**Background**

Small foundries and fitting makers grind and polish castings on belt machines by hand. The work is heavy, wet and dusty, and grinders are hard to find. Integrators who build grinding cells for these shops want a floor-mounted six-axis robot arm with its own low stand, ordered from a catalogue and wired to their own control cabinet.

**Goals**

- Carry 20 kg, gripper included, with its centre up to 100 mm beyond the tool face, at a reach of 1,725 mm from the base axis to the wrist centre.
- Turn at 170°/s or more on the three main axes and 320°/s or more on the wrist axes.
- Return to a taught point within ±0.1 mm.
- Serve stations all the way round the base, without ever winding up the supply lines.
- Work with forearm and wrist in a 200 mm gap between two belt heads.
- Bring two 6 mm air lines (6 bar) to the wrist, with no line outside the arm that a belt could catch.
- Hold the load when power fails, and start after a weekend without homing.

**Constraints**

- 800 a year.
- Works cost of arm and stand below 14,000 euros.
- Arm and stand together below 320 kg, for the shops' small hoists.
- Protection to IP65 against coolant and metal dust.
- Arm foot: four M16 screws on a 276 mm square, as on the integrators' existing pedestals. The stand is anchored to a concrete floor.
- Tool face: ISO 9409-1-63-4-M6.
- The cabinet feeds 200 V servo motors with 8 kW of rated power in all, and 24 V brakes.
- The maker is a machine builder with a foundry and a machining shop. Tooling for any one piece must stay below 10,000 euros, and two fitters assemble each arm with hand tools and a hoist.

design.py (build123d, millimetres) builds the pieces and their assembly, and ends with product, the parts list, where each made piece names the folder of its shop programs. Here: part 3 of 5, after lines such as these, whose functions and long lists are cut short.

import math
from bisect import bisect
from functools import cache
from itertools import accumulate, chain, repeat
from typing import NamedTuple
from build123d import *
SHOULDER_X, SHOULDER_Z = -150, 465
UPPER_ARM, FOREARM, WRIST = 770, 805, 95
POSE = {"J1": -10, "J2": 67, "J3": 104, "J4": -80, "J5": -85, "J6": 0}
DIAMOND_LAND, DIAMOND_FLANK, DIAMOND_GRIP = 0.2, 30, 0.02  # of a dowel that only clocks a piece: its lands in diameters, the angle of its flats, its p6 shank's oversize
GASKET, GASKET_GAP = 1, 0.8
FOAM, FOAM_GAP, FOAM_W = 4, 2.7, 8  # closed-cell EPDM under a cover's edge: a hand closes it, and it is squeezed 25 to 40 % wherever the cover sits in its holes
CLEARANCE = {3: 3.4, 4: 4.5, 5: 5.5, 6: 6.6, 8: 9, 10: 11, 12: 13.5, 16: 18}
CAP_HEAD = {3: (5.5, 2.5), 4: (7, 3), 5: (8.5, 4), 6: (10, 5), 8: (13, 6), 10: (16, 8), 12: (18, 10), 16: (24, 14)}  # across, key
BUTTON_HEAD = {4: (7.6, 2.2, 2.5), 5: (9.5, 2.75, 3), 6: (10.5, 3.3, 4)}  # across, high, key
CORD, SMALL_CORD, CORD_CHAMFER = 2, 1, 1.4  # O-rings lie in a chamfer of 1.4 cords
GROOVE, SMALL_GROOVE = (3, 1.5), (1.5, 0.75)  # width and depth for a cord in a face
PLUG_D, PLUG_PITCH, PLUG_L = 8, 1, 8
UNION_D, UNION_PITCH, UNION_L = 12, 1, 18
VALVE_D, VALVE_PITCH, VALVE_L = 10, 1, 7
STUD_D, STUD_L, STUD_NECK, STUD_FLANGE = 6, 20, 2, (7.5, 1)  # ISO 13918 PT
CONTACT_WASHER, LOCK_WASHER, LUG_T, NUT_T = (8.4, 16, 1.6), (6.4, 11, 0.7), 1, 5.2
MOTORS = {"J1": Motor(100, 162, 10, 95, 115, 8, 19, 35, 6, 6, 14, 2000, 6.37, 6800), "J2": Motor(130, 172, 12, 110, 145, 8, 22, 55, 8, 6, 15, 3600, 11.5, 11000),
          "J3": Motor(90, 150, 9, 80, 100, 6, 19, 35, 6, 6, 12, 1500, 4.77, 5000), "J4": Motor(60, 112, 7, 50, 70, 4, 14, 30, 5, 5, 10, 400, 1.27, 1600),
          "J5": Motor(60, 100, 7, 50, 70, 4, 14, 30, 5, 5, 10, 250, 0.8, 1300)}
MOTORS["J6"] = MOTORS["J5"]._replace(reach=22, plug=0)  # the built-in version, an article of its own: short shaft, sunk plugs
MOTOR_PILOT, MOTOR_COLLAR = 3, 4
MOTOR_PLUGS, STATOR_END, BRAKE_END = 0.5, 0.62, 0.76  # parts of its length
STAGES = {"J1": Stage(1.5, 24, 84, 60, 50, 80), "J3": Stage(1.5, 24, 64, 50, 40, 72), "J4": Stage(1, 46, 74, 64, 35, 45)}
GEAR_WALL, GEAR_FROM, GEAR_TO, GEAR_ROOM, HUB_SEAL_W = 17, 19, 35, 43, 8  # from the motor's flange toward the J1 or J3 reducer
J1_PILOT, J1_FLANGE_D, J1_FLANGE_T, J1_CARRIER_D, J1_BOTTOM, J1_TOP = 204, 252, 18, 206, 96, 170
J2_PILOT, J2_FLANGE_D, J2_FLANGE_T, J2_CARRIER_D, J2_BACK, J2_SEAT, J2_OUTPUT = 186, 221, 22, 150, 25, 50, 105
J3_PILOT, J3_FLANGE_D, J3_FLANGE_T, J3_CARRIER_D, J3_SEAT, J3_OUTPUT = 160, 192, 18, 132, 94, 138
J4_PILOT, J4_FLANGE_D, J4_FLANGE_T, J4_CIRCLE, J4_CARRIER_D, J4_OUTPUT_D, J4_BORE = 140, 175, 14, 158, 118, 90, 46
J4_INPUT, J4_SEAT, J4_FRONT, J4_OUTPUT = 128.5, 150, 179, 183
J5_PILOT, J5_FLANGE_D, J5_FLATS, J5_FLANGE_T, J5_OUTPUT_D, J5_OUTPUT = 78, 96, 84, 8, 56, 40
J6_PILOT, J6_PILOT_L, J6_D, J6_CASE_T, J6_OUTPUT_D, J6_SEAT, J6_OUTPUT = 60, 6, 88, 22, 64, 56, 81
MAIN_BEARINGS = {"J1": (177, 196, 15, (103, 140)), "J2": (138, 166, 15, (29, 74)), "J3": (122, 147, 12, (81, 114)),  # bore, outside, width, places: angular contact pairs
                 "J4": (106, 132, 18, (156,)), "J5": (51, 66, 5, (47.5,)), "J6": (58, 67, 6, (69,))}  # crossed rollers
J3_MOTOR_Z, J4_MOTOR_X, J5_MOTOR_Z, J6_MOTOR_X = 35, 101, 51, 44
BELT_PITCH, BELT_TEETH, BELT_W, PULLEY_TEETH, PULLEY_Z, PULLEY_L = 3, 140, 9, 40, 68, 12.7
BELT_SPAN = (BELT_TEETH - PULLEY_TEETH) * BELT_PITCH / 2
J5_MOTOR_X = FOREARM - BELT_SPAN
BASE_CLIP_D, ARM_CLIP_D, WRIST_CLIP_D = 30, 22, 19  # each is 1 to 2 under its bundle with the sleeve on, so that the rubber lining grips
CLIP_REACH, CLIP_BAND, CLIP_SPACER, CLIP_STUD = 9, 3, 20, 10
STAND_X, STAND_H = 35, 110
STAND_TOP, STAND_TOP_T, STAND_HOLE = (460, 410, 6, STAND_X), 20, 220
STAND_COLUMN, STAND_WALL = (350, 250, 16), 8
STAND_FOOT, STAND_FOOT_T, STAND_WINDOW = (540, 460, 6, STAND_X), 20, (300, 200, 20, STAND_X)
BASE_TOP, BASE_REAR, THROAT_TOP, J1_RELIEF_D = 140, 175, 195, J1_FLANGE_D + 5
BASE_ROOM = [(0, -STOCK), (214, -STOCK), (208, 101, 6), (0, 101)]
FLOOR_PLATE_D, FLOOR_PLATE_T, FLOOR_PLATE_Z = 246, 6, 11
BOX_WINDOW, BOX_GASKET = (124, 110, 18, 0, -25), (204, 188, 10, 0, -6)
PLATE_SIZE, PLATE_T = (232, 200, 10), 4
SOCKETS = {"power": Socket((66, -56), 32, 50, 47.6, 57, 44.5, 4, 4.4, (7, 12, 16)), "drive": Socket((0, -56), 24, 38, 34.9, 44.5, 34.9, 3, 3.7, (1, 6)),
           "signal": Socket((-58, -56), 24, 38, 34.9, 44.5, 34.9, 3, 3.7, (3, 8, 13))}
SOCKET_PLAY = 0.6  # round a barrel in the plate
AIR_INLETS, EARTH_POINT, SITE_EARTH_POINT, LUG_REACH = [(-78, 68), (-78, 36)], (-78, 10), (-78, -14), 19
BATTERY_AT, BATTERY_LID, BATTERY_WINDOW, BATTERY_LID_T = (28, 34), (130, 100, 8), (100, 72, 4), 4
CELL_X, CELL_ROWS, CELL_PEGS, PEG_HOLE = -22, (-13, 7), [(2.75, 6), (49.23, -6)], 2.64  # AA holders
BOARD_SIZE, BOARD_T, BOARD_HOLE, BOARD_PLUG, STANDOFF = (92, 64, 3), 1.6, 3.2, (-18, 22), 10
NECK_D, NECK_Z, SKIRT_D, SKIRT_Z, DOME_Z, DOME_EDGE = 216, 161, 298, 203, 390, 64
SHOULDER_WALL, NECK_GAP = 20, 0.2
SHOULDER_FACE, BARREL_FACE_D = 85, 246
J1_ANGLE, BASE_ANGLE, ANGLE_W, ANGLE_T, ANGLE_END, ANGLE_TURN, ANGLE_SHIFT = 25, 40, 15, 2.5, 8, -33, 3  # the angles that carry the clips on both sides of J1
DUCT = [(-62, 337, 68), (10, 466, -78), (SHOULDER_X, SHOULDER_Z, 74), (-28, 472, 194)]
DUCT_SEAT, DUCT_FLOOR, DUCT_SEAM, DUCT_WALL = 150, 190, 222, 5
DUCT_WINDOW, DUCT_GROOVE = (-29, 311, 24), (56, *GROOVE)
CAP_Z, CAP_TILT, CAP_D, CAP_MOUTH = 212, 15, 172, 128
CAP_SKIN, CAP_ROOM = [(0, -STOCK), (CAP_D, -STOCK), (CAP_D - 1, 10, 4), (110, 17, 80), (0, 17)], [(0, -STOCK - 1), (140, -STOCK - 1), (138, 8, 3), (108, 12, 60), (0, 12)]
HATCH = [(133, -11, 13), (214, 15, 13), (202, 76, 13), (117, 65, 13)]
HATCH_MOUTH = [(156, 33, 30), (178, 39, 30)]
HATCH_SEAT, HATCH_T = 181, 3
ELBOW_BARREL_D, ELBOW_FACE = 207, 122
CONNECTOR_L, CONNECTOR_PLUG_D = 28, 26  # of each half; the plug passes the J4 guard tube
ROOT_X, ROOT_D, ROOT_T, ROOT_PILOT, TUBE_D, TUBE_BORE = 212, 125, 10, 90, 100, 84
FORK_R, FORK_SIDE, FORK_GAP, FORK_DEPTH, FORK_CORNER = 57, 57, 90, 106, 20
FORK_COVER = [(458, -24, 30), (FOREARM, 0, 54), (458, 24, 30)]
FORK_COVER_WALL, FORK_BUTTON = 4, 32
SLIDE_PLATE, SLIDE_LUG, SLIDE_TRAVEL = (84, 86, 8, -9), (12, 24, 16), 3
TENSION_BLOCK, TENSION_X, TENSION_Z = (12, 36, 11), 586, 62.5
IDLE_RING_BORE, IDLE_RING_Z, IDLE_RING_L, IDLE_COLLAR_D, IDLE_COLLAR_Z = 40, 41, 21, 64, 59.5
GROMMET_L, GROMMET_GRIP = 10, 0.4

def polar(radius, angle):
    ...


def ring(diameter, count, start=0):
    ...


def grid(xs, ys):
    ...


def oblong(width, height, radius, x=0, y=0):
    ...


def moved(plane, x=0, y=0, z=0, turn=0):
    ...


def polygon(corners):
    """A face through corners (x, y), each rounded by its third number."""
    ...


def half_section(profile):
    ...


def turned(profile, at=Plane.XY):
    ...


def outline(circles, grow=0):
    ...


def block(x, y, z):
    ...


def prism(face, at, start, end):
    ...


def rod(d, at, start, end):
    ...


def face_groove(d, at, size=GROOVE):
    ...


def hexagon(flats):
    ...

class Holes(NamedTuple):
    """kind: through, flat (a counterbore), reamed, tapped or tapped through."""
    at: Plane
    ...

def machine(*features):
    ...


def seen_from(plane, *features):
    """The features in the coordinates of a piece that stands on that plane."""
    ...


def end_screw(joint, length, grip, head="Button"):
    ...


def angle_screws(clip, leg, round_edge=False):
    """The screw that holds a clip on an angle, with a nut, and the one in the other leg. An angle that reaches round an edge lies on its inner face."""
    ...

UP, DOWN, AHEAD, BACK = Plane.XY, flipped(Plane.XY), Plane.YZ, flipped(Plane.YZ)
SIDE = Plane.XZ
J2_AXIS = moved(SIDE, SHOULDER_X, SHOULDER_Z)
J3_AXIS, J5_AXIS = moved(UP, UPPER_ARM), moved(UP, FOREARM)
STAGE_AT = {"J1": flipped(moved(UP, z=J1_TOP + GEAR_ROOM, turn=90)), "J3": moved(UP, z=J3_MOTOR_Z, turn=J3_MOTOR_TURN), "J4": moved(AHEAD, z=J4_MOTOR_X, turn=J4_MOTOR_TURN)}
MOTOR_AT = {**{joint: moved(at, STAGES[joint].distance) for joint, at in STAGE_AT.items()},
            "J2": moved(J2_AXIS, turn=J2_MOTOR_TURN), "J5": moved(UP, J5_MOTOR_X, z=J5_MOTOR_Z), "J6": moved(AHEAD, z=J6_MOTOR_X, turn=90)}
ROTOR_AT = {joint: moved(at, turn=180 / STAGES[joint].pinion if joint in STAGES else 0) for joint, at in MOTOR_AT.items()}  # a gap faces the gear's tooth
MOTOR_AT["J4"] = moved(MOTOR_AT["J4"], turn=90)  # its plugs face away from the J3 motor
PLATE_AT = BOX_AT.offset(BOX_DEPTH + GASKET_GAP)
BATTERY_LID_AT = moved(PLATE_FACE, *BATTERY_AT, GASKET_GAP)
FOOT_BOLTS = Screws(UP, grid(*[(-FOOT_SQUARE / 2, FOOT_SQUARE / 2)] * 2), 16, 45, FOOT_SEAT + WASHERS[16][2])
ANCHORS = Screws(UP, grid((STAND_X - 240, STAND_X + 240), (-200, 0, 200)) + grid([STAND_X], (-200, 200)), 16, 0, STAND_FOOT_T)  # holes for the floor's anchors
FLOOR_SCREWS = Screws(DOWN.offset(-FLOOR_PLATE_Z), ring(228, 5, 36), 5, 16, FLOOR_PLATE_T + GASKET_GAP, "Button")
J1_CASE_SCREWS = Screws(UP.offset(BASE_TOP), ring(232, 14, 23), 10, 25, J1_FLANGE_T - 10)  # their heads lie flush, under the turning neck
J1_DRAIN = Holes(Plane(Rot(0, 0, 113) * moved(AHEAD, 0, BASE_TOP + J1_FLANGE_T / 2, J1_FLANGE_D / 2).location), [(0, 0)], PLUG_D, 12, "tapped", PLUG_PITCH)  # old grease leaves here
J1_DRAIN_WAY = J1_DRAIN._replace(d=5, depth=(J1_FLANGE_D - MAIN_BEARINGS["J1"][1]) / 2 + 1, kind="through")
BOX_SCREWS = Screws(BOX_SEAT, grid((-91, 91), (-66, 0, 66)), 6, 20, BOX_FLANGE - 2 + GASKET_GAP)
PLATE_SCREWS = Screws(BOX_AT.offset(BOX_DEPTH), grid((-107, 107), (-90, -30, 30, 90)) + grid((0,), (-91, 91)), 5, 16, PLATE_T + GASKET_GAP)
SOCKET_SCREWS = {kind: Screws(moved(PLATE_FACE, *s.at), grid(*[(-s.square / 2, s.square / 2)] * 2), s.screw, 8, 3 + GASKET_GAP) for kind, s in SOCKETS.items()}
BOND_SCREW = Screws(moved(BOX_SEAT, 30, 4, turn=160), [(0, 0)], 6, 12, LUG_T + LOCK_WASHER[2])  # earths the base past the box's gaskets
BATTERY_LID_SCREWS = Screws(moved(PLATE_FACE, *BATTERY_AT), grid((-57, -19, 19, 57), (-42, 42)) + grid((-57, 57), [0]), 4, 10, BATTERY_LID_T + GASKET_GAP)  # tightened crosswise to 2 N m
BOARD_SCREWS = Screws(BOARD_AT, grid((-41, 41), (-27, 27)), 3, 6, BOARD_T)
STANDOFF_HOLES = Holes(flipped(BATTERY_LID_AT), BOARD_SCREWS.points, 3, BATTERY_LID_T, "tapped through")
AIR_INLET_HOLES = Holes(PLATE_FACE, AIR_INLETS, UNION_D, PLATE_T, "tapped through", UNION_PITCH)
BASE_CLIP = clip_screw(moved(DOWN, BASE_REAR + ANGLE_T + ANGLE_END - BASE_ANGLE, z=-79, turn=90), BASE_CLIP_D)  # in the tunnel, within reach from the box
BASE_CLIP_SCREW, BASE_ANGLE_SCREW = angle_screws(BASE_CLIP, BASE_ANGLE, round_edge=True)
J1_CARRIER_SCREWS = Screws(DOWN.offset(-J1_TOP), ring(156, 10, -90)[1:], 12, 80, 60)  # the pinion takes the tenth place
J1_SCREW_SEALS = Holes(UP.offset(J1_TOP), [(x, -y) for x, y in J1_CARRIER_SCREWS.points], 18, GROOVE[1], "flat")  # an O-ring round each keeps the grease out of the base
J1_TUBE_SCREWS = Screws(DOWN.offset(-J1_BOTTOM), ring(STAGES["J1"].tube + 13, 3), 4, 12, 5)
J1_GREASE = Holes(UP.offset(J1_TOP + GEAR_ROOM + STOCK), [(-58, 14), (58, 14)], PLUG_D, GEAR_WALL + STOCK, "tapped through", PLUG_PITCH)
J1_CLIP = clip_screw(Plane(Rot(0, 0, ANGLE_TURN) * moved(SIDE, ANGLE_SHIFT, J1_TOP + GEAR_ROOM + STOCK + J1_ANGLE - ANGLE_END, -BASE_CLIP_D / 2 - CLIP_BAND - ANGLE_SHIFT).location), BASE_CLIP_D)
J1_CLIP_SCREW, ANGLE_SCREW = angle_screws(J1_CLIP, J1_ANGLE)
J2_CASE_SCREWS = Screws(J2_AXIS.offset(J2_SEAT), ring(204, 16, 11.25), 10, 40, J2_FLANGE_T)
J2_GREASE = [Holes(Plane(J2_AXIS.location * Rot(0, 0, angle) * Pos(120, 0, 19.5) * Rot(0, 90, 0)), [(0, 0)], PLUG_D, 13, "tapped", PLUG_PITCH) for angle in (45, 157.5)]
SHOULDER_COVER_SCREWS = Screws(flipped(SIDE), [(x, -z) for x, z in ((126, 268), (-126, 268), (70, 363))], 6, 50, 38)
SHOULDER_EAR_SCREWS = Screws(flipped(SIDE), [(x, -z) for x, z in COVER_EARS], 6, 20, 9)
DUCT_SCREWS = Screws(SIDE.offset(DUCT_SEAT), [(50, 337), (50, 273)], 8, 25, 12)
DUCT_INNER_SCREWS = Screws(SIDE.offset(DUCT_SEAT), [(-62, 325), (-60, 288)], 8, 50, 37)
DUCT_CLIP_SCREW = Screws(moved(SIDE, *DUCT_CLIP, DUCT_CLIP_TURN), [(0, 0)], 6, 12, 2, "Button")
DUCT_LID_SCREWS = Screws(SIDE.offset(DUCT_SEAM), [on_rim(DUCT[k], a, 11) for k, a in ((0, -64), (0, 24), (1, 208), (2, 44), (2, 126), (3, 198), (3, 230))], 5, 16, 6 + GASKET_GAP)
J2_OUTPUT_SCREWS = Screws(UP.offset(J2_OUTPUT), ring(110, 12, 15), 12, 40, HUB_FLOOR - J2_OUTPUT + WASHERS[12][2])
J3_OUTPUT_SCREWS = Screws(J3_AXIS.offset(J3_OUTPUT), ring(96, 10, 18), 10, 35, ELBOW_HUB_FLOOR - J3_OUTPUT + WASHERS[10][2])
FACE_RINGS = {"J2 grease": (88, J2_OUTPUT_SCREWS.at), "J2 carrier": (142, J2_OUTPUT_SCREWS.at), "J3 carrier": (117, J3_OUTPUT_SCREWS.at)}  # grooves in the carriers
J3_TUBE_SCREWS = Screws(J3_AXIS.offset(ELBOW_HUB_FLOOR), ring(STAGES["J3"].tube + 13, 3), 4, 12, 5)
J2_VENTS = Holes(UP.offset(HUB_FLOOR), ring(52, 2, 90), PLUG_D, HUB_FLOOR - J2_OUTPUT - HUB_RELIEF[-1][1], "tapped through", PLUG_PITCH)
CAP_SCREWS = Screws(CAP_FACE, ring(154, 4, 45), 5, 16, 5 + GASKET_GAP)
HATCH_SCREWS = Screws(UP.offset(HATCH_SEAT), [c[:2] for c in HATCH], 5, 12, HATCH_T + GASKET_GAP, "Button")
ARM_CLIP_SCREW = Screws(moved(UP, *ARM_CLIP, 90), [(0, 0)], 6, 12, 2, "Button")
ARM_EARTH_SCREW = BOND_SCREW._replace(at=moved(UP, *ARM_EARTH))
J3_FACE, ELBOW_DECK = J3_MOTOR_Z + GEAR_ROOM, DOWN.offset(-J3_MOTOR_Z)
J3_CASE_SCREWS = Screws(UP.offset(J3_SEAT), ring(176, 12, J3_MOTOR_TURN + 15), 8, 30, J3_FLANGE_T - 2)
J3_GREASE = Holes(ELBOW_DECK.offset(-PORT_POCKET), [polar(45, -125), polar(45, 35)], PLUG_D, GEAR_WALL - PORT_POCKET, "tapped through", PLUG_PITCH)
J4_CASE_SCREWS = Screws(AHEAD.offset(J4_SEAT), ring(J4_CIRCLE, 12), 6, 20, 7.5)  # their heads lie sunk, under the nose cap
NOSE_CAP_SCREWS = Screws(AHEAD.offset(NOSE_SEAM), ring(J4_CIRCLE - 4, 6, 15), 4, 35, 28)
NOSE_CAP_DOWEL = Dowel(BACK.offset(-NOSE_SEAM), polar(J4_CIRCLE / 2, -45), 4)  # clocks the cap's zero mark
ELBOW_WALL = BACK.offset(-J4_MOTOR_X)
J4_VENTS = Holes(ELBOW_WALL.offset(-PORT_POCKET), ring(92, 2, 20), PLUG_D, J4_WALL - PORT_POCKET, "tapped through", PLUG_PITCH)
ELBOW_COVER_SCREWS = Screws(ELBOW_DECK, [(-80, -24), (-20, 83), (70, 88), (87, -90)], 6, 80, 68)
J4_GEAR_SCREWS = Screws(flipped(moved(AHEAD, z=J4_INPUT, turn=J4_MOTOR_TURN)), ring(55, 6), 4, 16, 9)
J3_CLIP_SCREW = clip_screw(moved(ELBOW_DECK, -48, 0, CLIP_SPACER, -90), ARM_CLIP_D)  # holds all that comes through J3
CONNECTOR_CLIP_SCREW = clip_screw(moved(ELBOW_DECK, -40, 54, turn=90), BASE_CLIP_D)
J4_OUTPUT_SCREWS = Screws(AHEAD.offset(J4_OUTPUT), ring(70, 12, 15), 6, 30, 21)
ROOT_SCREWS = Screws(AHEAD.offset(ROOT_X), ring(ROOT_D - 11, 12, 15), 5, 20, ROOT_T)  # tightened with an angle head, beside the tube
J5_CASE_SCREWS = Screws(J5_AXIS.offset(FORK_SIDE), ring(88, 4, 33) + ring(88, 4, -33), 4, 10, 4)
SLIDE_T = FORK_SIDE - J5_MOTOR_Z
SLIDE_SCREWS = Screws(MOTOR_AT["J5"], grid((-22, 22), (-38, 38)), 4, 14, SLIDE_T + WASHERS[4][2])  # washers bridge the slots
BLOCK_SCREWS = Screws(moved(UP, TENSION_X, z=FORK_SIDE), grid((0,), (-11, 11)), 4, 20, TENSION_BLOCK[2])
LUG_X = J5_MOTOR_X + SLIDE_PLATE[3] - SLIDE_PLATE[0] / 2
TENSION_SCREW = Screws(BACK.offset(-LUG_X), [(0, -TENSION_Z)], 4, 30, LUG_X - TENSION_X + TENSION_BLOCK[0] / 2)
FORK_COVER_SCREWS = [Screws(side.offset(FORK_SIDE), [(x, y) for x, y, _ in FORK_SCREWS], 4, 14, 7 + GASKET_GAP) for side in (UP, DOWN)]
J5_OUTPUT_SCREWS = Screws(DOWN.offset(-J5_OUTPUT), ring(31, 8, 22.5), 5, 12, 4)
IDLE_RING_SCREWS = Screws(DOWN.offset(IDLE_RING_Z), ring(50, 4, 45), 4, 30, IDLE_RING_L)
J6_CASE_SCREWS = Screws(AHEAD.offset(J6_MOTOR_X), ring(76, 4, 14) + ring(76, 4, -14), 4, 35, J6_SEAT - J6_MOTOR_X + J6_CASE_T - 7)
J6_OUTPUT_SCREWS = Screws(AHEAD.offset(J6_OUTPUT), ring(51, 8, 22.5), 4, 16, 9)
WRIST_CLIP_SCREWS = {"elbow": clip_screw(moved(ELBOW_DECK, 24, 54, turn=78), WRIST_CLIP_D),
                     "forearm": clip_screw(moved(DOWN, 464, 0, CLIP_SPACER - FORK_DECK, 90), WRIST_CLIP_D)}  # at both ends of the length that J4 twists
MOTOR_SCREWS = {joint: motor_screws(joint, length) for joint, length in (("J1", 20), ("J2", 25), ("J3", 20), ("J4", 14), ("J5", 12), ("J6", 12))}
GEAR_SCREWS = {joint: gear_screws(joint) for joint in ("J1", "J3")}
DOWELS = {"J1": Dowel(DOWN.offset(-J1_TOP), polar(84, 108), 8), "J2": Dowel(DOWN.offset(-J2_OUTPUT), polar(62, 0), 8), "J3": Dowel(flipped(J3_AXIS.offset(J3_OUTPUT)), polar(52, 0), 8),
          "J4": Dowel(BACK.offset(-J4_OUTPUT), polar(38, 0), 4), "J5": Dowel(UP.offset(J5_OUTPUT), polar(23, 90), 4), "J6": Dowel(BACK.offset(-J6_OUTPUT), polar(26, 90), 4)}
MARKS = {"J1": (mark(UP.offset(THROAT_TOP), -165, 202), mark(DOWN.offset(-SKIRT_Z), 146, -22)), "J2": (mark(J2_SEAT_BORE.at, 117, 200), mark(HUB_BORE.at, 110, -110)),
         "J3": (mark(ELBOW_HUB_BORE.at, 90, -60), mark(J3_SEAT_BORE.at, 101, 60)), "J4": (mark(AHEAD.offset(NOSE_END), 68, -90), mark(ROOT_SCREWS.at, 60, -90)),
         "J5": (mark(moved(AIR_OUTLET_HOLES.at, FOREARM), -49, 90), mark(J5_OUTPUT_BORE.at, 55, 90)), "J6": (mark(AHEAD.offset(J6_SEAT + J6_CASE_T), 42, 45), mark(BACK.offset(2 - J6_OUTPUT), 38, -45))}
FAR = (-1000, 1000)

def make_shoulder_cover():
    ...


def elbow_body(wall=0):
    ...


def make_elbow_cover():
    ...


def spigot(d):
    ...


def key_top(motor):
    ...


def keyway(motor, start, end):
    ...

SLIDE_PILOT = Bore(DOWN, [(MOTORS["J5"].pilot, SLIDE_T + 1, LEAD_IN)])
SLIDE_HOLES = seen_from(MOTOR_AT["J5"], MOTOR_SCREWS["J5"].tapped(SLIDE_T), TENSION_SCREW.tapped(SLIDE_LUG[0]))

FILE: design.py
BLOCK_HOLES = seen_from(BLOCK_SCREWS.at, BLOCK_SCREWS.clear(), TENSION_SCREW.clear()._replace(depth=TENSION_BLOCK[0]))


def make_slide_plate():
    with BuildPart() as plate:
        with BuildSketch():
            add(outline(oblong(*SLIDE_PLATE)))
            with Locations(SLIDE_SCREWS.points):
                SlotCenterToCenter(2 * SLIDE_TRAVEL, 5, mode=Mode.SUBTRACT)
        extrude(amount=SLIDE_T)
        with Locations((LUG_X - J5_MOTOR_X, 0, 0)):
            Box(*SLIDE_LUG, align=(Align.MIN, Align.CENTER, Align.MIN))
        machine(SLIDE_PILOT, *SLIDE_HOLES)
    return plate.part


def make_tension_block():
    with BuildPart() as tension:
        Box(*TENSION_BLOCK, align=(Align.CENTER, Align.CENTER, Align.MIN))
        machine(*BLOCK_HOLES)
    return tension.part


# ======== Plates, gaskets and the battery board ========

COLUMN_H = STAND_H - STAND_TOP_T - STAND_FOOT_T
STAND_TOP_HOLES = seen_from(UP.offset(-STAND_TOP_T), FOOT_BOLTS.tapped(STAND_TOP_T))
PLATE_HOLES = seen_from(PLATE_AT, AIR_INLET_HOLES, *(s.tapped(PLATE_T) for s in (*SOCKET_SCREWS.values(), BATTERY_LID_SCREWS)))
BATTERY_LID_HOLES = seen_from(BATTERY_LID_AT, STANDOFF_HOLES)


def flat_piece(face, thickness, screws, windows=(), tapped=(), land=0):
    """A piece cut from sheet, with its screw holes; land is what stays round each hole beside a window."""
    with BuildPart() as piece:
        with BuildSketch():
            add(face)
            for window in windows:
                add(window, mode=Mode.SUBTRACT)
            if land:
                with Locations(screws.points):
                    Circle(land)
                add(face, mode=Mode.INTERSECT)
            with Locations(screws.points):
                Circle(CLEARANCE[screws.size] / 2, mode=Mode.SUBTRACT)
        extrude(amount=thickness)
        if tapped:
            machine(*tapped)
    return piece.part


def make_stand_top():
    with BuildPart() as top:
        with BuildSketch():
            add(outline(oblong(*STAND_TOP)))
            Circle(STAND_HOLE / 2, mode=Mode.SUBTRACT)
        extrude(amount=STAND_TOP_T)
        machine(*STAND_TOP_HOLES)
    return top.part


def make_stand_column():
    with BuildPart() as column:
        with BuildSketch():
            RectangleRounded(*STAND_COLUMN)
            offset(amount=-STAND_WALL, mode=Mode.SUBTRACT)
        extrude(amount=COLUMN_H)
    return column.part


def make_stand_foot():
    return flat_piece(outline(oblong(*STAND_FOOT)), STAND_FOOT_T, ANCHORS, [outline(oblong(*STAND_WINDOW))])


def make_floor_plate():
    return flat_piece(outline([(0, 0, FLOOR_PLATE_D / 2)]), FLOOR_PLATE_T, FLOOR_SCREWS)


def make_connector_plate():
    windows = [outline(oblong(*BATTERY_WINDOW, *BATTERY_AT)), *(outline([(*s.at, s.barrel / 2 + SOCKET_PLAY)]) for s in SOCKETS.values())]
    return flat_piece(outline(oblong(*PLATE_SIZE)), PLATE_T, PLATE_SCREWS, windows, PLATE_HOLES)


def make_battery_lid():
    return flat_piece(outline(oblong(*BATTERY_LID)), BATTERY_LID_T, BATTERY_LID_SCREWS, tapped=BATTERY_LID_HOLES)


def make_arm_hatch():
    return flat_piece(outline(HATCH), HATCH_T, HATCH_SCREWS)


def make_plate_gasket():
    return flat_piece(outline(oblong(*PLATE_SIZE)), GASKET, PLATE_SCREWS, [outline(oblong(*PLATE_SIZE), -6)], land=6.5)


def make_battery_gasket():
    return flat_piece(outline(oblong(*BATTERY_LID)), GASKET, BATTERY_LID_SCREWS, [outline(oblong(*BATTERY_WINDOW))])


def make_duct_gasket():
    return flat_piece(outline(DUCT, -1), GASKET, DUCT_LID_SCREWS, [outline(DUCT, -DUCT_WALL - 2)], land=7)


def make_hatch_gasket():
    return flat_piece(outline(HATCH), GASKET, HATCH_SCREWS, [outline(HATCH_MOUTH)])


def make_cap_gasket():
    return flat_piece(outline([(0, 0, CAP_D / 2)]), GASKET, CAP_SCREWS, [outline([(0, 0, CAP_ROOM[1][0] / 2)])])


def make_fork_gasket():
    return flat_piece(outline(FORK_COVER, 0.5), GASKET, FORK_COVER_SCREWS[0], [outline(FORK_COVER, -FORK_COVER_WALL - 0.5)], land=5.5)


def make_box_gasket():
    return flat_piece(outline(oblong(*BOX_GASKET)), GASKET, BOX_SCREWS, [outline(oblong(*BOX_WINDOW), 9)])


def make_floor_gasket():
    return flat_piece(outline([(0, 0, FLOOR_PLATE_D / 2)]), GASKET, FLOOR_SCREWS, [outline([(0, 0, BASE_ROOM[1][0] / 2)])])


def cover_gasket(cover, seat):
    """A gasket cut to the face of a cover that lies on that seat."""
    land = cover.faces().filter_by(seat).sort_by(Axis(seat.origin, seat.z_dir))[0]
    with BuildPart() as gasket:
        extrude(seat.offset(GASKET_GAP).to_local_coords(land), GASKET, dir=(0, 0, 1))
    return gasket.part


def make_shoulder_rim_gasket():
    return cover_gasket(make_shoulder_cover(), SHOULDER_COVER_SCREWS.at)


def make_shoulder_edge_gasket():
    with BuildPart() as gasket:  # its ends run on under those of the rim gasket
        with BuildSketch():
            Circle(SKIRT_D / 2)
            Circle(SKIRT_D / 2 - FOAM_W, mode=Mode.SUBTRACT)
            Rectangle(2 * SKIRT_D, SKIRT_D, align=(Align.CENTER, Align.MIN), mode=Mode.INTERSECT)
        extrude(amount=FOAM)
    return gasket.part


def make_elbow_rim_gasket():
    return cover_gasket(make_elbow_cover(), ELBOW_COVER_SCREWS.at)


def make_elbow_edge_gasket():
    wall = polygon([(-200, -J3_MOTOR_Z), (200, -J3_MOTOR_Z), (200, 200), (-200, 200)])
    outside, inside = (wall & ELBOW_WALL.to_local_coords(elbow_body(inset)) for inset in (0, FOAM_W))
    with BuildPart() as gasket:
        with BuildSketch():
            add(outside)
            add(inside, mode=Mode.SUBTRACT)
        extrude(amount=FOAM)
    return gasket.part


def make_battery_board():
    with BuildPart() as board:
        with BuildSketch():
            RectangleRounded(*BOARD_SIZE)
            with Locations(BOARD_SCREWS.points):
                Circle(BOARD_HOLE / 2, mode=Mode.SUBTRACT)
            with Locations(grid([CELL_X], CELL_ROWS)), Locations(CELL_PEGS):
                Circle(PEG_HOLE / 2, mode=Mode.SUBTRACT)
        extrude(amount=BOARD_T)
    return board.part


# ======== Bought units ========
# Motor frames and pilots are standard; the lengths of motors and reducers, and the reducers' screw patterns, follow no one catalogue

def make_screw(head, size, length):
    across, high, key = (CAP_HEAD[size][0], size, CAP_HEAD[size][1]) if head == "Cap" else BUTTON_HEAD[size]
    crown = [(across, 0.9 * high), (across - 0.16 * size, high)] if head == "Cap" else [(across, 0.15 * high), (0.8 * across, 0.8 * high, 0.4 * size), (1.3 * key, high)]
    with BuildPart() as screw:
        revolve(half_section([(0, -length), (0.76 * size, -length), (size, 0.12 * size - length), (size, 0), (across, 0), *crown, (0, high)]))
        add(prism(hexagon(key), UP, 0.45 * high, high), mode=Mode.SUBTRACT)
    return screw.part


def plug_places(motor):
    """The middles of the power-and-brake plug and of the encoder plug."""
    return [Vector(-(motor.frame + motor.plug) / 2, side * motor.frame / 10, -MOTOR_PLUGS * motor.length) for side in (1, -1)]


def rotor_profile(motor, gap=0):
    journal, stack, disc, back = motor.shaft + 4 + gap, 0.5 * motor.frame + gap, 0.6 * motor.frame + gap, -motor.length
    return [(0, 0.9 * back - gap), (journal, 0.9 * back - gap), (journal, 0.68 * back - gap), (disc, 0.68 * back - gap), (disc, 0.64 * back + gap), (journal, 0.64 * back + gap),
            (journal, 0.52 * back - gap), (stack, 0.52 * back - gap), (stack, 0.16 * back + gap), (journal, 0.16 * back + gap), (journal, MOTOR_COLLAR)]


def make_motor(joint):
    motor = MOTORS[joint]
    with BuildPart() as case:
        with BuildSketch():
            Rectangle(motor.frame, motor.frame)
            Circle(motor.circle / 2 + motor.screw, mode=Mode.INTERSECT)
            with PolarLocations(motor.circle / 2, 4, 45):
                Circle(CLEARANCE[motor.screw] / 2, mode=Mode.SUBTRACT)
        extrude(amount=-motor.flange)
        with BuildSketch():  # stator
            RegularPolygon(motor.frame / 2 - 0.5, 8, major_radius=False, rotation=22.5)
        extrude(amount=-STATOR_END * motor.length)
        add(turned([(0, 0), (spigot(motor.pilot), 0), (spigot(motor.pilot), MOTOR_PILOT - 0.4), (motor.pilot - 1, MOTOR_PILOT), (0, MOTOR_PILOT)]))
        if not motor.plug:  # plugs sunk in a well
            with Locations((-motor.frame / 2, 0, -MOTOR_PLUGS * motor.length)):
                Box(10, 0.44 * motor.frame, 0.32 * motor.frame, mode=Mode.SUBTRACT)
        with Locations([p + Vector(3, 0, 0) for p in plug_places(motor)]):
            Box(motor.plug + 6, 0.16 * motor.frame, 0.24 * motor.frame)
        revolve(half_section([*rotor_profile(motor, 0.6), (0, MOTOR_COLLAR)]), mode=Mode.SUBTRACT)
    return case.part


def make_brake(joint):
    motor = MOTORS[joint]
    with BuildPart() as brake:
        with BuildSketch(UP.offset(-BRAKE_END * motor.length)):
            RegularPolygon(motor.frame / 2 - 1.5, 8, major_radius=False, rotation=22.5)
        extrude(amount=(BRAKE_END - STATOR_END) * motor.length)
        revolve(half_section([*rotor_profile(motor, 0.6), (0, MOTOR_COLLAR)]), mode=Mode.SUBTRACT)
    return brake.part


def make_encoder(joint):
    motor = MOTORS[joint]
    with BuildPart() as encoder:
        revolve(half_section([(0, -motor.length), (0.64 * motor.frame, -motor.length, 3), (0.64 * motor.frame, -BRAKE_END * motor.length), (0, -BRAKE_END * motor.length)]))
        revolve(half_section([*rotor_profile(motor, 0.6), (0, MOTOR_COLLAR)]), mode=Mode.SUBTRACT)
    return encoder.part


def shaft_thread(motor):
    return Holes(UP.offset(motor.reach), [(0, 0)], motor.end_screw, 16 if motor.shaft > 14 else 11, "tapped")


def shaft_key(motor, start, end):
    return prism(outline([(0, start + motor.key / 2, motor.key / 2), (0, end - motor.key / 2, motor.key / 2)]), AHEAD, motor.shaft / 2 - 3, key_top(motor))


def make_rotor(joint):
    motor = MOTORS[joint]
    with BuildPart() as rotor:
        revolve(half_section([*rotor_profile(motor), (motor.shaft, MOTOR_COLLAR), (motor.shaft, motor.reach - 0.5), (motor.shaft - 1, motor.reach), (0, motor.reach)]))
        add(shaft_key(motor, MOTOR_COLLAR + 4, motor.reach - 2))
        machine(shaft_thread(motor))
    return rotor.part


def make_round(profile, at=UP, features=(), keyed=None):
    with BuildPart() as piece:
        add(turned(profile, at))
        if features:
            machine(*features)
        if keyed:
            add(at * keyed, mode=Mode.SUBTRACT)
    return piece.part


def hollow_input(joint, length):
    stage = STAGES[joint]
    return [(stage.hub, GEAR_TO), (stage.hub + 24, GEAR_TO), (stage.hub + 24, GEAR_TO + length), (stage.tube + 3, GEAR_TO + length), (stage.tube + 3, GEAR_TO + 4.5), (stage.hub, GEAR_TO + 4.5)]


def case_profile(bore, pilot, flange, back, seat, thick, front=0):
    body = [(spigot(pilot), seat + thick), (spigot(pilot), front)] if front else []
    return [(bore, back), (pilot - 2, back), (spigot(pilot), back + 1), (spigot(pilot), seat), (flange, seat), (flange, seat + thick), *body, (bore, front or seat + thick)]


def output_profile(bore, d, back, face):
    return [(bore, back), (spigot(d), back), (spigot(d), face - math.copysign(0.5, face - back)), (d - 1, face), (bore, face)]


J2_GEAR_END = 92
END_SCREWS = {"J1": end_screw("J1", 16, 3), "J2": end_screw("J2", 50, J2_GEAR_END - MOTORS["J2"].reach, "Cap"), "J3": end_screw("J3", 16, 3), "J4": end_screw("J4", 12, 3), "J6": end_screw("J6", 12, 3)}
REDUCER_PARTS = {  # profile, plane, holes, keyway
    "J1 reducer case": (case_profile(181, J1_PILOT, J1_FLANGE_D, J1_BOTTOM + 4, BASE_TOP, J1_FLANGE_T), UP, [J1_CASE_SCREWS.clear(), J1_CASE_SCREWS.sunk(10, 17.5), J1_DRAIN, J1_DRAIN_WAY]),
    "J1 reducer carrier": ([(85, J1_BOTTOM + 12), (STAGES["J1"].tube, J1_BOTTOM + 12), (STAGES["J1"].tube, J1_BOTTOM), (180, J1_BOTTOM), (180, NECK_Z - 2.5), (NECK_D - 2, NECK_Z - 2.5), (NECK_D - 2, NECK_Z - NECK_GAP),
                            *output_profile(85, J1_CARRIER_D, NECK_Z - NECK_GAP, J1_TOP)[1:]], UP,
                           [J1_CARRIER_SCREWS.clear(), J1_CARRIER_SCREWS.sunk(15), J1_SCREW_SEALS, J1_TUBE_SCREWS.tapped(12), DOWELS["J1"].seat()]),
    "J1 reducer input": (hollow_input("J1", 69.5), STAGE_AT["J1"], [GEAR_SCREWS["J1"].tapped()]),
    "J2 reducer case": (case_profile(J2_CARRIER_D + 1, J2_PILOT, J2_FLANGE_D, J2_BACK, J2_SEAT, J2_FLANGE_T, J2_OUTPUT - 6), J2_AXIS, [J2_CASE_SCREWS.clear()]),
    "J2 reducer carrier": (output_profile(41, J2_CARRIER_D, J2_BACK + 1, J2_OUTPUT), UP, [J2_OUTPUT_SCREWS.tapped(), DOWELS["J2"].seat()]),
    "J2 reducer input": ([(MOTORS["J2"].shaft, 7), (40, 7), (40, 64), (24, 72), (24, J2_GEAR_END), (6.6, J2_GEAR_END), (6.6, MOTORS["J2"].reach), (MOTORS["J2"].shaft, MOTORS["J2"].reach)], ROTOR_AT["J2"], [], keyway(MOTORS["J2"], 0, MOTORS["J2"].reach)),
    "J3 reducer case": (case_profile(J3_CARRIER_D + 1, J3_PILOT, J3_FLANGE_D, J3_FACE, J3_SEAT, J3_FLANGE_T, J3_OUTPUT - 6), UP, [J3_CASE_SCREWS.clear(), J3_CASE_SCREWS.sunk(2, 14)]),
    "J3 reducer carrier": ([(75, J3_OUTPUT - 8), (75, J3_FACE), *output_profile(STAGES["J3"].tube + 1, J3_CARRIER_D, J3_FACE, J3_OUTPUT)[1:], (STAGES["J3"].tube + 1, J3_OUTPUT - 8)], J3_AXIS, [J3_OUTPUT_SCREWS.tapped(), DOWELS["J3"].seat()]),
    "J3 reducer input": (hollow_input("J3", 59.5), STAGE_AT["J3"], [GEAR_SCREWS["J3"].tapped()]),
    "J4 reducer case": ([*case_profile(J4_BORE + 8, J4_PILOT, J4_FLANGE_D, J4_INPUT + 11, J4_SEAT, J4_FLANGE_T, J4_FRONT)[:-1], (J4_CARRIER_D + 1, J4_FRONT), (J4_CARRIER_D + 1, J4_SEAT + 2), (J4_BORE + 8, J4_SEAT + 2)], AHEAD,
                        [J4_CASE_SCREWS.clear(), J4_CASE_SCREWS.sunk(J4_FLANGE_T - J4_CASE_SCREWS.grip), NOSE_CAP_SCREWS.tapped(), NOSE_CAP_DOWEL.seat()]),
    "J4 reducer carrier": ([(J4_BORE + 8, J4_SEAT + 2.5), (J4_CARRIER_D, J4_SEAT + 2.5), (J4_CARRIER_D, J4_FRONT), *output_profile(J4_BORE + 8, J4_OUTPUT_D, J4_FRONT, J4_OUTPUT)[1:]], AHEAD,
                           [J4_OUTPUT_SCREWS.tapped(), DOWELS["J4"].seat()]),
    "J4 reducer input": ([(J4_BORE, J4_INPUT), (spigot(STAGES["J4"].hub), J4_INPUT), (spigot(STAGES["J4"].hub), J4_INPUT + 10.5), (J4_BORE + 7, J4_INPUT + 10.5), (J4_BORE + 7, J4_OUTPUT - 1), (J4_BORE, J4_OUTPUT - 1)], AHEAD, [J4_GEAR_SCREWS.tapped()]),
    "J5 reducer case": ([(J5_OUTPUT_D + 1, FORK_SIDE - 3.5), *case_profile(J5_OUTPUT_D + 1, J5_PILOT, J5_FLANGE_D, FORK_GAP / 2 + 1, FORK_SIDE, J5_FLANGE_T)[:-1], (21, FORK_SIDE + J5_FLANGE_T), (21, FORK_SIDE + 5.5), (J5_OUTPUT_D + 1, FORK_SIDE + 5.5)], J5_AXIS,
                        [J5_CASE_SCREWS.clear(), J5_CASE_SCREWS.sunk(4, 7.2)]),
    "J5 reducer carrier": (output_profile(0, J5_OUTPUT_D, FORK_SIDE - 3, J5_OUTPUT), UP, [J5_OUTPUT_SCREWS.tapped(), DOWELS["J5"].seat()]),
    "J5 reducer input": ([(0, FORK_SIDE - 2.5), (J5_OUTPUT_D, FORK_SIDE - 2.5), (J5_OUTPUT_D, FORK_SIDE + 5), (20, FORK_SIDE + 5), (20, PULLEY_Z), (MOTORS["J5"].shaft, PULLEY_Z), (MOTORS["J5"].shaft, PULLEY_Z + 13), (0, PULLEY_Z + 13)], J5_AXIS, []),
    "J6 reducer case": ([*case_profile(47, J6_PILOT, J6_D, J6_SEAT - J6_PILOT_L, J6_SEAT, J6_CASE_T)[:-1], (J6_OUTPUT_D + 1, J6_SEAT + J6_CASE_T), (J6_OUTPUT_D + 1, J6_SEAT + 11), (47, J6_SEAT + 11)], AHEAD, [J6_CASE_SCREWS.clear(), J6_CASE_SCREWS.sunk(7), MARKS["J6"][0]]),
    "J6 reducer carrier": ([(20, J6_OUTPUT - 5), *output_profile(20, J6_OUTPUT_D, J6_SEAT + 11.5, J6_OUTPUT)[:-1], (0, J6_OUTPUT), (0, J6_OUTPUT - 5)], AHEAD, [J6_OUTPUT_SCREWS.tapped(), DOWELS["J6"].seat()]),

    "J6 reducer input": ([(MOTORS["J6"].shaft, J6_MOTOR_X + MOTOR_COLLAR), (26, J6_MOTOR_X + MOTOR_COLLAR), (26, J6_SEAT - 2), (46, J6_SEAT - 2), (46, J6_SEAT + 11), (MOTORS["J6"].shaft, J6_SEAT + 11)], moved(AHEAD, turn=90), [], keyway(MOTORS["J6"], 0, WRIST)),
}


def make_main_bearing(joint, play=0):  # rings and rollers as one solid
    bore, outside, width, _ = MAIN_BEARINGS[joint]
    return make_round([(bore - play, -play), (outside, -play), (outside, width + play), (bore - play, width + play)])


def make_reducer_part(name):
    joint, _, role = name.split()
    race = make_main_bearing(joint, 0.02 * (role == "carrier"))
    with BuildPart() as part:
        add(make_round(*REDUCER_PARTS[name]))
        if role != "input":
            add([REDUCER_PARTS[name][1].offset(z) * race for z in MAIN_BEARINGS[joint][3]], mode=Mode.SUBTRACT)
        for ring_name, groove in FACE_RINGS.items():
            if role == "carrier" and ring_name.startswith(joint):
                add(face_groove(*groove), mode=Mode.SUBTRACT)
        if name == "J5 reducer case":
            add(J5_AXIS * block(*[(-J5_FLATS / 2, J5_FLATS / 2)] * 2, FAR), mode=Mode.INTERSECT)
        if name == "J5 reducer input":
            add(J5_AXIS * shaft_key(MOTORS["J5"], PULLEY_Z + 1.5, PULLEY_Z + 11.5))
    return part.part


PULLEY_R = PULLEY_TEETH * BELT_PITCH / (2 * math.pi)
PULLEY_SET_SCREW = Holes(moved(AHEAD, 0, PULLEY_L / 2, PULLEY_R), [(0, 0)], 4, PULLEY_R - key_top(MOTORS["J5"]), "tapped through")


def make_pulley():
    with BuildPart() as pulley:
        with BuildSketch():
            Circle(PULLEY_R - 0.38)
            with PolarLocations(PULLEY_R - 0.2, PULLEY_TEETH, 180 / PULLEY_TEETH):
                SlotOverall(3, 2.1, mode=Mode.SUBTRACT)
        extrude(amount=PULLEY_L)
        add([rod(42, UP, 0, 1.2), rod(42, UP, PULLEY_L - 1.2, PULLEY_L)])
        add([rod(MOTORS["J5"].shaft, UP, 0, PULLEY_L), keyway(MOTORS["J5"], 0, PULLEY_L)], mode=Mode.SUBTRACT)
        machine(PULLEY_SET_SCREW)
    return pulley.part


def along_belt(s, out):
    """The point that lies s along the belt's pitch line and out beyond it."""
    half = BELT_TEETH * BELT_PITCH / 2
    if s >= half:
        x, y = along_belt(s - half, out)
        return BELT_SPAN - x, -y
    x, y = polar(PULLEY_R + out, math.degrees(max(s - BELT_SPAN, 0) / PULLEY_R) - 90)
    return x + min(s, BELT_SPAN), y


def make_belt():
    tooth = [(-1, -0.38), (-0.4, -1.5), (0.4, -1.5), (1, -0.38)]
    with BuildPart() as belt:
        with BuildSketch():
            add(outline([(0, 0, PULLEY_R + 0.8), (BELT_SPAN, 0, PULLEY_R + 0.8)]))
            add(polygon([along_belt((k + 0.5) * BELT_PITCH + s, out) for k in range(BELT_TEETH) for s, out in tooth]), mode=Mode.SUBTRACT)
        extrude(amount=BELT_W / 2, both=True)
    return belt.part


def make_lip_seal(shaft, bore, width):
    return make_round([(shaft + 2, 0), (bore, 0), (bore, width - 0.5), (bore - 1, width), (bore - 3, width), (bore - 3, 1.5), (shaft + 5, 1.5), (shaft + 4, width - 1.5), (shaft + 1.5, width - 1.5), (shaft, width - 2.5), (shaft, width - 3.5)])


def make_ring(bore, outside, width):
    return make_round([(bore, 0), (outside, 0), (outside, width), (bore, width)])


def make_o_ring(bore, cord):
    with BuildPart() as o_ring:
        Torus((bore + cord) / 2, cord / 2)
    return o_ring.part


def make_grub(d, length, key):
    with BuildPart() as grub:
        revolve(half_section([(0, -length), (d - 1.2, -length), (d, 0.6 - length), (d, 0), (0, 0)]))
        add(prism(hexagon(key), UP, -length / 2, 0), mode=Mode.SUBTRACT)
    return grub.part


def make_dowel(d, length):
    return make_round([(0, 0), (d - 0.8, 0), (d, 0.6), (d, length - 0.6), (d - 0.8, length), (0, length)])


def make_diamond_dowel(d):
    """A round shank to press in, under a head that is relieved along x."""
    slope = math.tan(math.radians(DIAMOND_FLANK))
    waist = d * (slope + DIAMOND_LAND) / 2
    with BuildPart() as dowel:
        revolve(half_section([(0, 0), (d - 0.8, 0), (spigot(d), 0.6), (spigot(d), d), (0, d)]))
        add(prism(polygon([(waist, 0), (0, waist / slope), (-waist, 0), (0, -waist / slope)]), UP, 0, d), mode=Mode.INTERSECT)
        revolve(half_section([(0, d), (d + DIAMOND_GRIP, d), (d + DIAMOND_GRIP, 2 * d - 0.6), (d - 0.8, 2 * d), (0, 2 * d)]))
    return dowel.part


def make_fitting(profile, flats, high):
    with BuildPart() as fitting:
        with BuildSketch():
            RegularPolygon(flats / 2, 6, major_radius=False)
            Circle(profile[0][0] / 2 + 1.5, mode=Mode.SUBTRACT)
        extrude(amount=high)
        revolve(half_section(profile))
    return fitting.part


def make_air_union():
    return make_fitting([(6, -UNION_L), (UNION_D, -UNION_L), (UNION_D, 14), (8, 14), (8, 16), (11, 16), (11, 18), (6, 18)], 14, 6)


def make_grease_nipple():
    return make_fitting([(2, -5.5), (PLUG_D, -5.5), (PLUG_D, 3), (4.5, 5.5), (6.5, 7.5), (4.5, 10.5), (2, 10.5)], 9, 3)


def make_relief_valve():  # its ball and spring aren't drawn
    return make_fitting([(3, -VALVE_L), (VALVE_D, -VALVE_L), (VALVE_D, 6), (8, 6), (8, 11), (6, 12), (3, 12)], 12, 6)


def make_earth_stud():
    across, high = STUD_FLANGE
    return make_round([(0, 0), (across, 0), (across, high), (STUD_D - 0.7, high), (STUD_D - 0.7, STUD_NECK), (STUD_D, STUD_NECK), (STUD_D, STUD_L - 0.6), (STUD_D - 1.2, STUD_L), (0, STUD_L)])


def make_socket_gasket(kind, thickness=GASKET):
    size = SOCKETS[kind]
    with BuildPart() as gasket:
        with BuildSketch():
            RectangleRounded(size.flange, size.flange, 4)
            Circle(size.barrel / 2 + SOCKET_PLAY, mode=Mode.SUBTRACT)
            with Locations(SOCKET_SCREWS[kind].points):
                Circle(size.hole / 2, mode=Mode.SUBTRACT)
        extrude(amount=thickness)
    return gasket.part


def make_socket(kind):
    shell, barrel = SOCKETS[kind].shell, SOCKETS[kind].barrel
    with BuildPart() as socket:
        add(make_socket_gasket(kind, SOCKET_SCREWS[kind].grip - GASKET_GAP))  # the flange has its gasket's outline
        revolve(half_section([(0, -14), (barrel, -14), (barrel, 1), (shell, 1), (shell, 26), (shell - 2, 27), (shell - 6, 27), (shell - 6, 10), (0, 10)]))
        with Locations((0, shell / 2 - 3.5, 18)):  # the key
            Box(3, 3, 16)
        with BuildSketch(UP.offset(10)):  # the contacts
            with Locations([p for k, count in enumerate(SOCKETS[kind].contacts, 1) for p in ring(0.22 * k * shell * (count > 1), count)]):
                Circle(shell / 42)
        extrude(amount=9)
    return socket.part


def make_wrist_connector():  # socket and plug as one solid
    end, shell, plug = CONNECTOR_L, BASE_CLIP_D - 0.1, CONNECTOR_PLUG_D
    return make_round([(0, -end), (shell, -end, 2), (shell, 0), (plug, 0), (plug, end / 2), (plug - 3, end / 2), (plug - 3, end, 1), (0, end)])


def make_lead_grommet():  # slit to go over the leads; drawn shut
    with BuildPart() as grommet:
        with BuildSketch():
            Circle((IDLE_RING_BORE + GROMMET_GRIP) / 2)
            for (d, *_), plug in zip(LINES["J6"], plug_places(MOTORS["J6"])):
                with Locations(tuple(MOTOR_AT["J6"].from_local_coords(plug))[:2]):
                    Circle(d / 2, mode=Mode.SUBTRACT)
        extrude(amount=-GROMMET_L)
    return grommet.part


def make_earth_lug():
    with BuildPart() as lug:
        extrude(outline([(0, 0, 6), (10, 0, 2.5)]), LUG_T)
        add(rod(5, moved(AHEAD, 0, 2.8), 9, LUG_REACH))
        Hole(3.2)
    return lug.part


def make_nut():
    with BuildPart() as nut:
        extrude(hexagon(10), NUT_T)
        Hole(3)
    return nut.part


def make_standoff(d=3, flats=5.5, high=STANDOFF, stud=BATTERY_LID_T):
    with BuildPart() as standoff:
        extrude(hexagon(flats), high)
        add(rod(d, UP, -stud, 0))
        add(rod(d, UP, high - 2 * d, high), mode=Mode.SUBTRACT)
    return standoff.part


def make_clip(d):
    x = -d / 2 - CLIP_REACH
    with BuildPart() as clip:
        with BuildSketch(SIDE):
            with Locations((x, 0)):
                Rectangle(7 - x, 2, align=Align.MIN)
            with Locations((x, d / 2 + CLIP_BAND + 0.1)):
                Circle(d / 2 + CLIP_BAND)
                Circle(d / 2, mode=Mode.SUBTRACT)
        extrude(amount=7.5, both=True)
        Hole(3.2, 3)
    return clip.part


def make_clip_angle(leg):
    with BuildPart() as angle:
        with Locations((0, ANGLE_END - leg, 0)):
            for size in ((leg, ANGLE_T), (ANGLE_T, leg)):
                Box(ANGLE_W, *size, align=(Align.CENTER, Align.MIN, Align.MAX))
        machine(*(screw.clear() for screw in angle_screws(J1_CLIP._replace(at=UP), leg)))
    return angle.part


def make_eye_bolt():
    with BuildPart() as eye:
        revolve(half_section([(0, -27), (13, -27), (16, -25), (16, 0), (35, 0), (35, 4), (22, 12), (0, 12)]))
        with Locations(moved(SIDE, 0, 30.5)):
            Torus(24.5, 7)
    return eye.part


# ======== Where the links stand ========

AT = {"base": Pos(0, 0, STAND_H)}
AT["shoulder"] = AT["base"] * Rot(0, 0, POSE["J1"])
AT["upper arm"] = AT["shoulder"] * J2_AXIS.location * Rot(0, 0, 90 + POSE["J2"])
AT["elbow"] = AT["upper arm"] * Pos(UPPER_ARM, 0, 0) * Rot(0, 0, POSE["J3"])
AT["forearm"] = AT["elbow"] * Rot(POSE["J4"], 0, 0)
AT["wrist"] = AT["forearm"] * Pos(FOREARM, 0, 0) * Rot(0, 0, POSE["J5"])
AT["flange"] = AT["wrist"] * Rot(POSE["J6"], 0, 0)
AXES = {"J1": ("base", "shoulder", UP.offset(BASE_TOP)), "J2": ("shoulder", "upper arm", UP.offset(SHOULDER_FACE)), "J3": ("upper arm", "elbow", UP.offset(ELBOW_FACE)),
        "J4": ("elbow", "forearm", AHEAD.offset(J4_OUTPUT - 10)), "J5": ("forearm", "wrist", UP), "J6": ("wrist", "flange", AHEAD.offset(J6_OUTPUT - 8))}
MOTOR_LINK = {"J1": "shoulder", "J2": "shoulder", "J3": "elbow", "J4": "elbow", "J5": "forearm", "J6": "wrist"}
CASE_LINK = MOTOR_LINK | {"J1": "base"}
CARRIER_LINK = {"J1": "shoulder", "J2": "upper arm", "J3": "upper arm", "J4": "forearm", "J5": "wrist", "J6": "flange"}
AT |= {f"{joint} {part}": AT[link] for joint, link in MOTOR_LINK.items() for part in ("rotor", "input")}

# Screws from M10 up are class 12.9, the others 10.9. Anaerobic compound locks every thread, and seals the threads in the plates,
# the heads of the nose cap and J6 case screws and the metal faces of the J4, J5 and J6 flanges; it isn't drawn
FASTENINGS = {
    "foot": ("base", FOOT_BOLTS), "floor plate": ("base", FLOOR_SCREWS), "base clip": ("base", BASE_CLIP_SCREW), "base angle": ("base", BASE_ANGLE_SCREW), "box": ("base", BOX_SCREWS), "plate": ("base", PLATE_SCREWS),
    **{f"{kind} socket": ("base", screws) for kind, screws in SOCKET_SCREWS.items()},
    "bond": ("base", BOND_SCREW), "battery lid": ("base", BATTERY_LID_SCREWS), "board": ("base", BOARD_SCREWS), "J1 case": ("base", J1_CASE_SCREWS),
    "J1 carrier": ("shoulder", J1_CARRIER_SCREWS), "J1 tube": ("shoulder", J1_TUBE_SCREWS), "J1 clip": ("shoulder", J1_CLIP_SCREW), "clip angle": ("shoulder", ANGLE_SCREW),
    "J2 case": ("shoulder", J2_CASE_SCREWS), "shoulder cover": ("shoulder", SHOULDER_COVER_SCREWS),
    "cover ears": ("shoulder", SHOULDER_EAR_SCREWS), "duct": ("shoulder", DUCT_SCREWS), "duct inside": ("shoulder", DUCT_INNER_SCREWS), "duct lid": ("shoulder", DUCT_LID_SCREWS),
    "J2 carrier": ("upper arm", J2_OUTPUT_SCREWS), "J3 carrier": ("upper arm", J3_OUTPUT_SCREWS), "J3 tube": ("upper arm", J3_TUBE_SCREWS), "cap": ("upper arm", CAP_SCREWS),
    "hatch": ("upper arm", HATCH_SCREWS), "arm clip": ("upper arm", ARM_CLIP_SCREW), "duct clip": ("shoulder", DUCT_CLIP_SCREW), **{f"{body} clip": (body, screw) for body, screw in WRIST_CLIP_SCREWS.items()},
    "arm earth": ("upper arm", ARM_EARTH_SCREW), "J3 clip": ("elbow", J3_CLIP_SCREW), "connector clip": ("elbow", CONNECTOR_CLIP_SCREW),
    "J3 case": ("elbow", J3_CASE_SCREWS), "J4 case": ("elbow", J4_CASE_SCREWS), "nose cap": ("elbow", NOSE_CAP_SCREWS), "elbow cover": ("elbow", ELBOW_COVER_SCREWS),
    "J4 carrier": ("forearm", J4_OUTPUT_SCREWS), "root": ("forearm", ROOT_SCREWS), "J5 case": ("forearm", J5_CASE_SCREWS), "slide": ("forearm", SLIDE_SCREWS), "block": ("forearm", BLOCK_SCREWS),
    "tension": ("forearm", TENSION_SCREW), "belt cover": ("forearm", FORK_COVER_SCREWS[0]), "cable cover": ("forearm", FORK_COVER_SCREWS[1]),
    "J5 carrier": ("wrist", J5_OUTPUT_SCREWS), "idle ring": ("wrist", IDLE_RING_SCREWS), "J6 case": ("wrist", J6_CASE_SCREWS), "J6 carrier": ("flange", J6_OUTPUT_SCREWS),
    **{f"{joint} motor": (MOTOR_LINK[joint], screws) for joint, screws in MOTOR_SCREWS.items()},
    **{f"{joint} gear": (f"{joint} input", screws) for joint, screws in (GEAR_SCREWS | {"J4": J4_GEAR_SCREWS}).items()},
    **{f"{joint} shaft end": (f"{joint} rotor", screws) for joint, screws in END_SCREWS.items()}}
PLUGS = [("shoulder", J1_GREASE), *(("shoulder", port._replace(at=port.at.offset(-1.5))) for port in J2_GREASE), ("elbow", J3_GREASE), ("elbow", J4_VENTS), ("upper arm", J2_VENTS), ("base", J1_DRAIN)]


def place(body, plane=UP):
    return AT[body] * plane.location


def places(body, holes, z=0):
    return [place(body, moved(holes.at, *p, z)) for p in holes.points]


def screws(head, size, length):
    screw = make_screw(head, size, length)
    return [at * screw for body, s in FASTENINGS.values() if (s.head, s.size, s.length) == (head, size, length) for at in places(body, s, s.grip)]


def main_bearings(joint):
    bearing, axis = make_main_bearing(joint), REDUCER_PARTS[f"{joint} reducer case"][1]
    return [place(CASE_LINK[joint], axis.offset(z)) * bearing for z in MAIN_BEARINGS[joint][3]]


def screw_names(group):
    joint, earlier = FASTENINGS[group][1], list(FASTENINGS.values())[:list(FASTENINGS).index(group)]
    first = 1 + sum(len(s.points) for _, s in earlier if s.name == joint.name)
    return [f"{joint.name}-{first + k}" for k in range(len(joint.points))]


def o_ring_place(body, face, cord):
    return place(body, face.offset(-0.41 * cord))


def face_ring(name):
    d, face = FACE_RINGS[name]
    return place("upper arm", face.offset(-GROOVE[1] / 2)) * make_o_ring(d - CORD, CORD)


def point(body, *at):
    return list((AT[body] * Pos(Vector(*at))).position)


def way(body, *along):
    return list(Vector(point(body, Vector(*along).normalized())) - AT[body].position)


# ======== Harness ========

def in_clip(screw, d):
    return screw.at.from_local_coords((-d / 2 - CLIP_REACH, 0, d / 2 + CLIP_BAND))


def coil(at, radius, rise, angles):
    """Places and headings on a helix round a plane's z, which rises so much a turn."""
    return [(at.from_local_coords((*polar(radius, a), rise * (a - angles[0]) / 360)), moved(at, turn=a).y_dir * (2 * math.pi * radius) + at.z_dir * rise) for a in angles]


class Lead(NamedTuple):
    """A line's diameter and its place in the bundle: up to the J1 clip, along the arm, and as an angle in the wrist's ring of six."""
    d: int
    base: tuple
    arm: tuple = ()
    wrist: int = 0


# The lines are made for 360 degrees of twist a metre. Between its clips the bundle has 720 mm for J1's 180 degrees, 670 mm for J2's 155 and 780 mm for J4's 270,
# and its slack turns take part of that by bending. It lies in a greased, braided sleeve that keeps it off the castings; this isn't drawn
X, Y, Z = Vector(1, 0, 0), Vector(0, 1, 0), Vector(0, 0, 1)
SERVICE_REACH, SERVICE_X, SERVICE_R = 160, 204, 46  # a loop in the box lets the wired connector plate come out so far
HUB_TURN_R, HUB_TURN_Z, WRIST_LAY = 86, 148, 6.2
CONNECTOR_AT = Plane(in_clip(CONNECTOR_CLIP_SCREW, BASE_CLIP_D) + X * CONNECTOR_L / 2, Y, X)
FROM_DRIVE = [("base", (SERVICE_X, 44, 62), (0, 0.85, 0.5))]
FROM_SOCKET = {"power": [], "drive": FROM_DRIVE, "signal": [("base", (SERVICE_X, -24, 44), Y), *FROM_DRIVE]}
TO_SHOULDER = [*(("base", *p) for p in coil(moved(AHEAD, 37, 124, SERVICE_X), SERVICE_R, 0, range(0, 181, 45))),  # the service loop
               ("base", in_clip(BASE_CLIP, BASE_CLIP_D), -X), *(("base", *p) for p in coil(UP.offset(35), 80, 0, range(90, 226, 45))),
               ("base", (15, -82, 33), (1, 0.45, 0)), ("base", (42, -26, 47), (-0.3, 1, 0.35)),  # a slack turn in the base
               ("shoulder", (0, 0, J1_BOTTOM + 12), Z), ("shoulder", in_clip(J1_CLIP, BASE_CLIP_D), Z)]  # up the hollow J1 reducer
TO_ARM = [*TO_SHOULDER, ("shoulder", (DUCT_WINDOW[0], -95, DUCT_WINDOW[1]), -Y), ("shoulder", (DUCT_WINDOW[0], -184, DUCT_WINDOW[1]), -Y),
          ("shoulder", in_clip(DUCT_CLIP_SCREW, ARM_CLIP_D), -DUCT_CLIP_SCREW.at.y_dir),
          ("shoulder", (-127, -230, 429), (-0.55, 0, 0.85)), ("shoulder", (SHOULDER_X, -192, SHOULDER_Z), Y),  # along the duct and in on the J2 axis
          ("upper arm", (-2, -40, 154), (-0.15, -1, 0)), *(("upper arm", *p) for p in coil(DOWN.offset(-HUB_TURN_Z), HUB_TURN_R, 0, (140, 205, 270))),  # a slack turn round the hub
          ("upper arm", in_clip(ARM_CLIP_SCREW, ARM_CLIP_D), X)]
TO_ELBOW = [*TO_ARM, ("upper arm", (420, 38, 160), (1, 0, 0.1)), ("upper arm", (UPPER_ARM - 40, 0, 197), X), ("upper arm", (UPPER_ARM, 0, 157), -Z), ("upper arm", (UPPER_ARM, 0, J3_MOTOR_Z + 2), -Z),  # through J3
            ("elbow", in_clip(J3_CLIP_SCREW, ARM_CLIP_D), -X)]
TO_CONNECTOR = [*TO_ELBOW, ("elbow", (-80, -27, 7), (0, -1, 0.37)), ("elbow", CONNECTOR_AT.origin - X * CONNECTOR_L, X)]
TO_FOREARM = [("elbow", CONNECTOR_AT.origin + X * CONNECTOR_L, X), ("elbow", in_clip(WRIST_CLIP_SCREWS["elbow"], WRIST_CLIP_D), -WRIST_CLIP_SCREWS["elbow"].at.y_dir),
              ("elbow", (J4_MOTOR_X, 0, 0), X), ("forearm", (ROOT_X - 6, 0, 0), X),  # through J4
              ("forearm", (253, 13, -23), (1, 0.8, -0.1)), *(("forearm", *p) for p in coil(AHEAD.offset(280), 30, 56, range(0, 721, 90))), ("forearm", (420, 13, 24), (1, -0.75, -0.1)),  # slack turns in the tube
              ("forearm", in_clip(WRIST_CLIP_SCREWS["forearm"], WRIST_CLIP_D), X)]
TRUNKS = {"J1": TO_SHOULDER, "J2": TO_SHOULDER, "J3": TO_ELBOW, "J4": TO_ELBOW, "J5": TO_CONNECTOR, "J6": TO_CONNECTOR}
LINES = {"J1": [Lead(12, (9, 0)), Lead(5, (5.1, -11.4))], "J2": [Lead(12, (-3.9, -0.9)), Lead(5, (9.2, -8.5))],
         "J3": [Lead(8, (-1.4, -10.9), (2.3, -6.5)), Lead(5, (2.9, -6), (2.8, 0.7))], "J4": [Lead(6, (-8.1, -8.9), (-4.8, -6.3)), Lead(5, (-12.5, -1.1), (-8.2, -1.9))],
         "J5": [Lead(6, (2.1, 5.8), (7.7, -1.9), 0), Lead(5, (8.9, 8.7), (7.6, 3.6), 60)], "J6": [Lead(6, (-11.2, 4.3), (-7.1, 3.6), 120), Lead(5, (-8.6, 9.1), (-3.4, 7.7), 180)]}
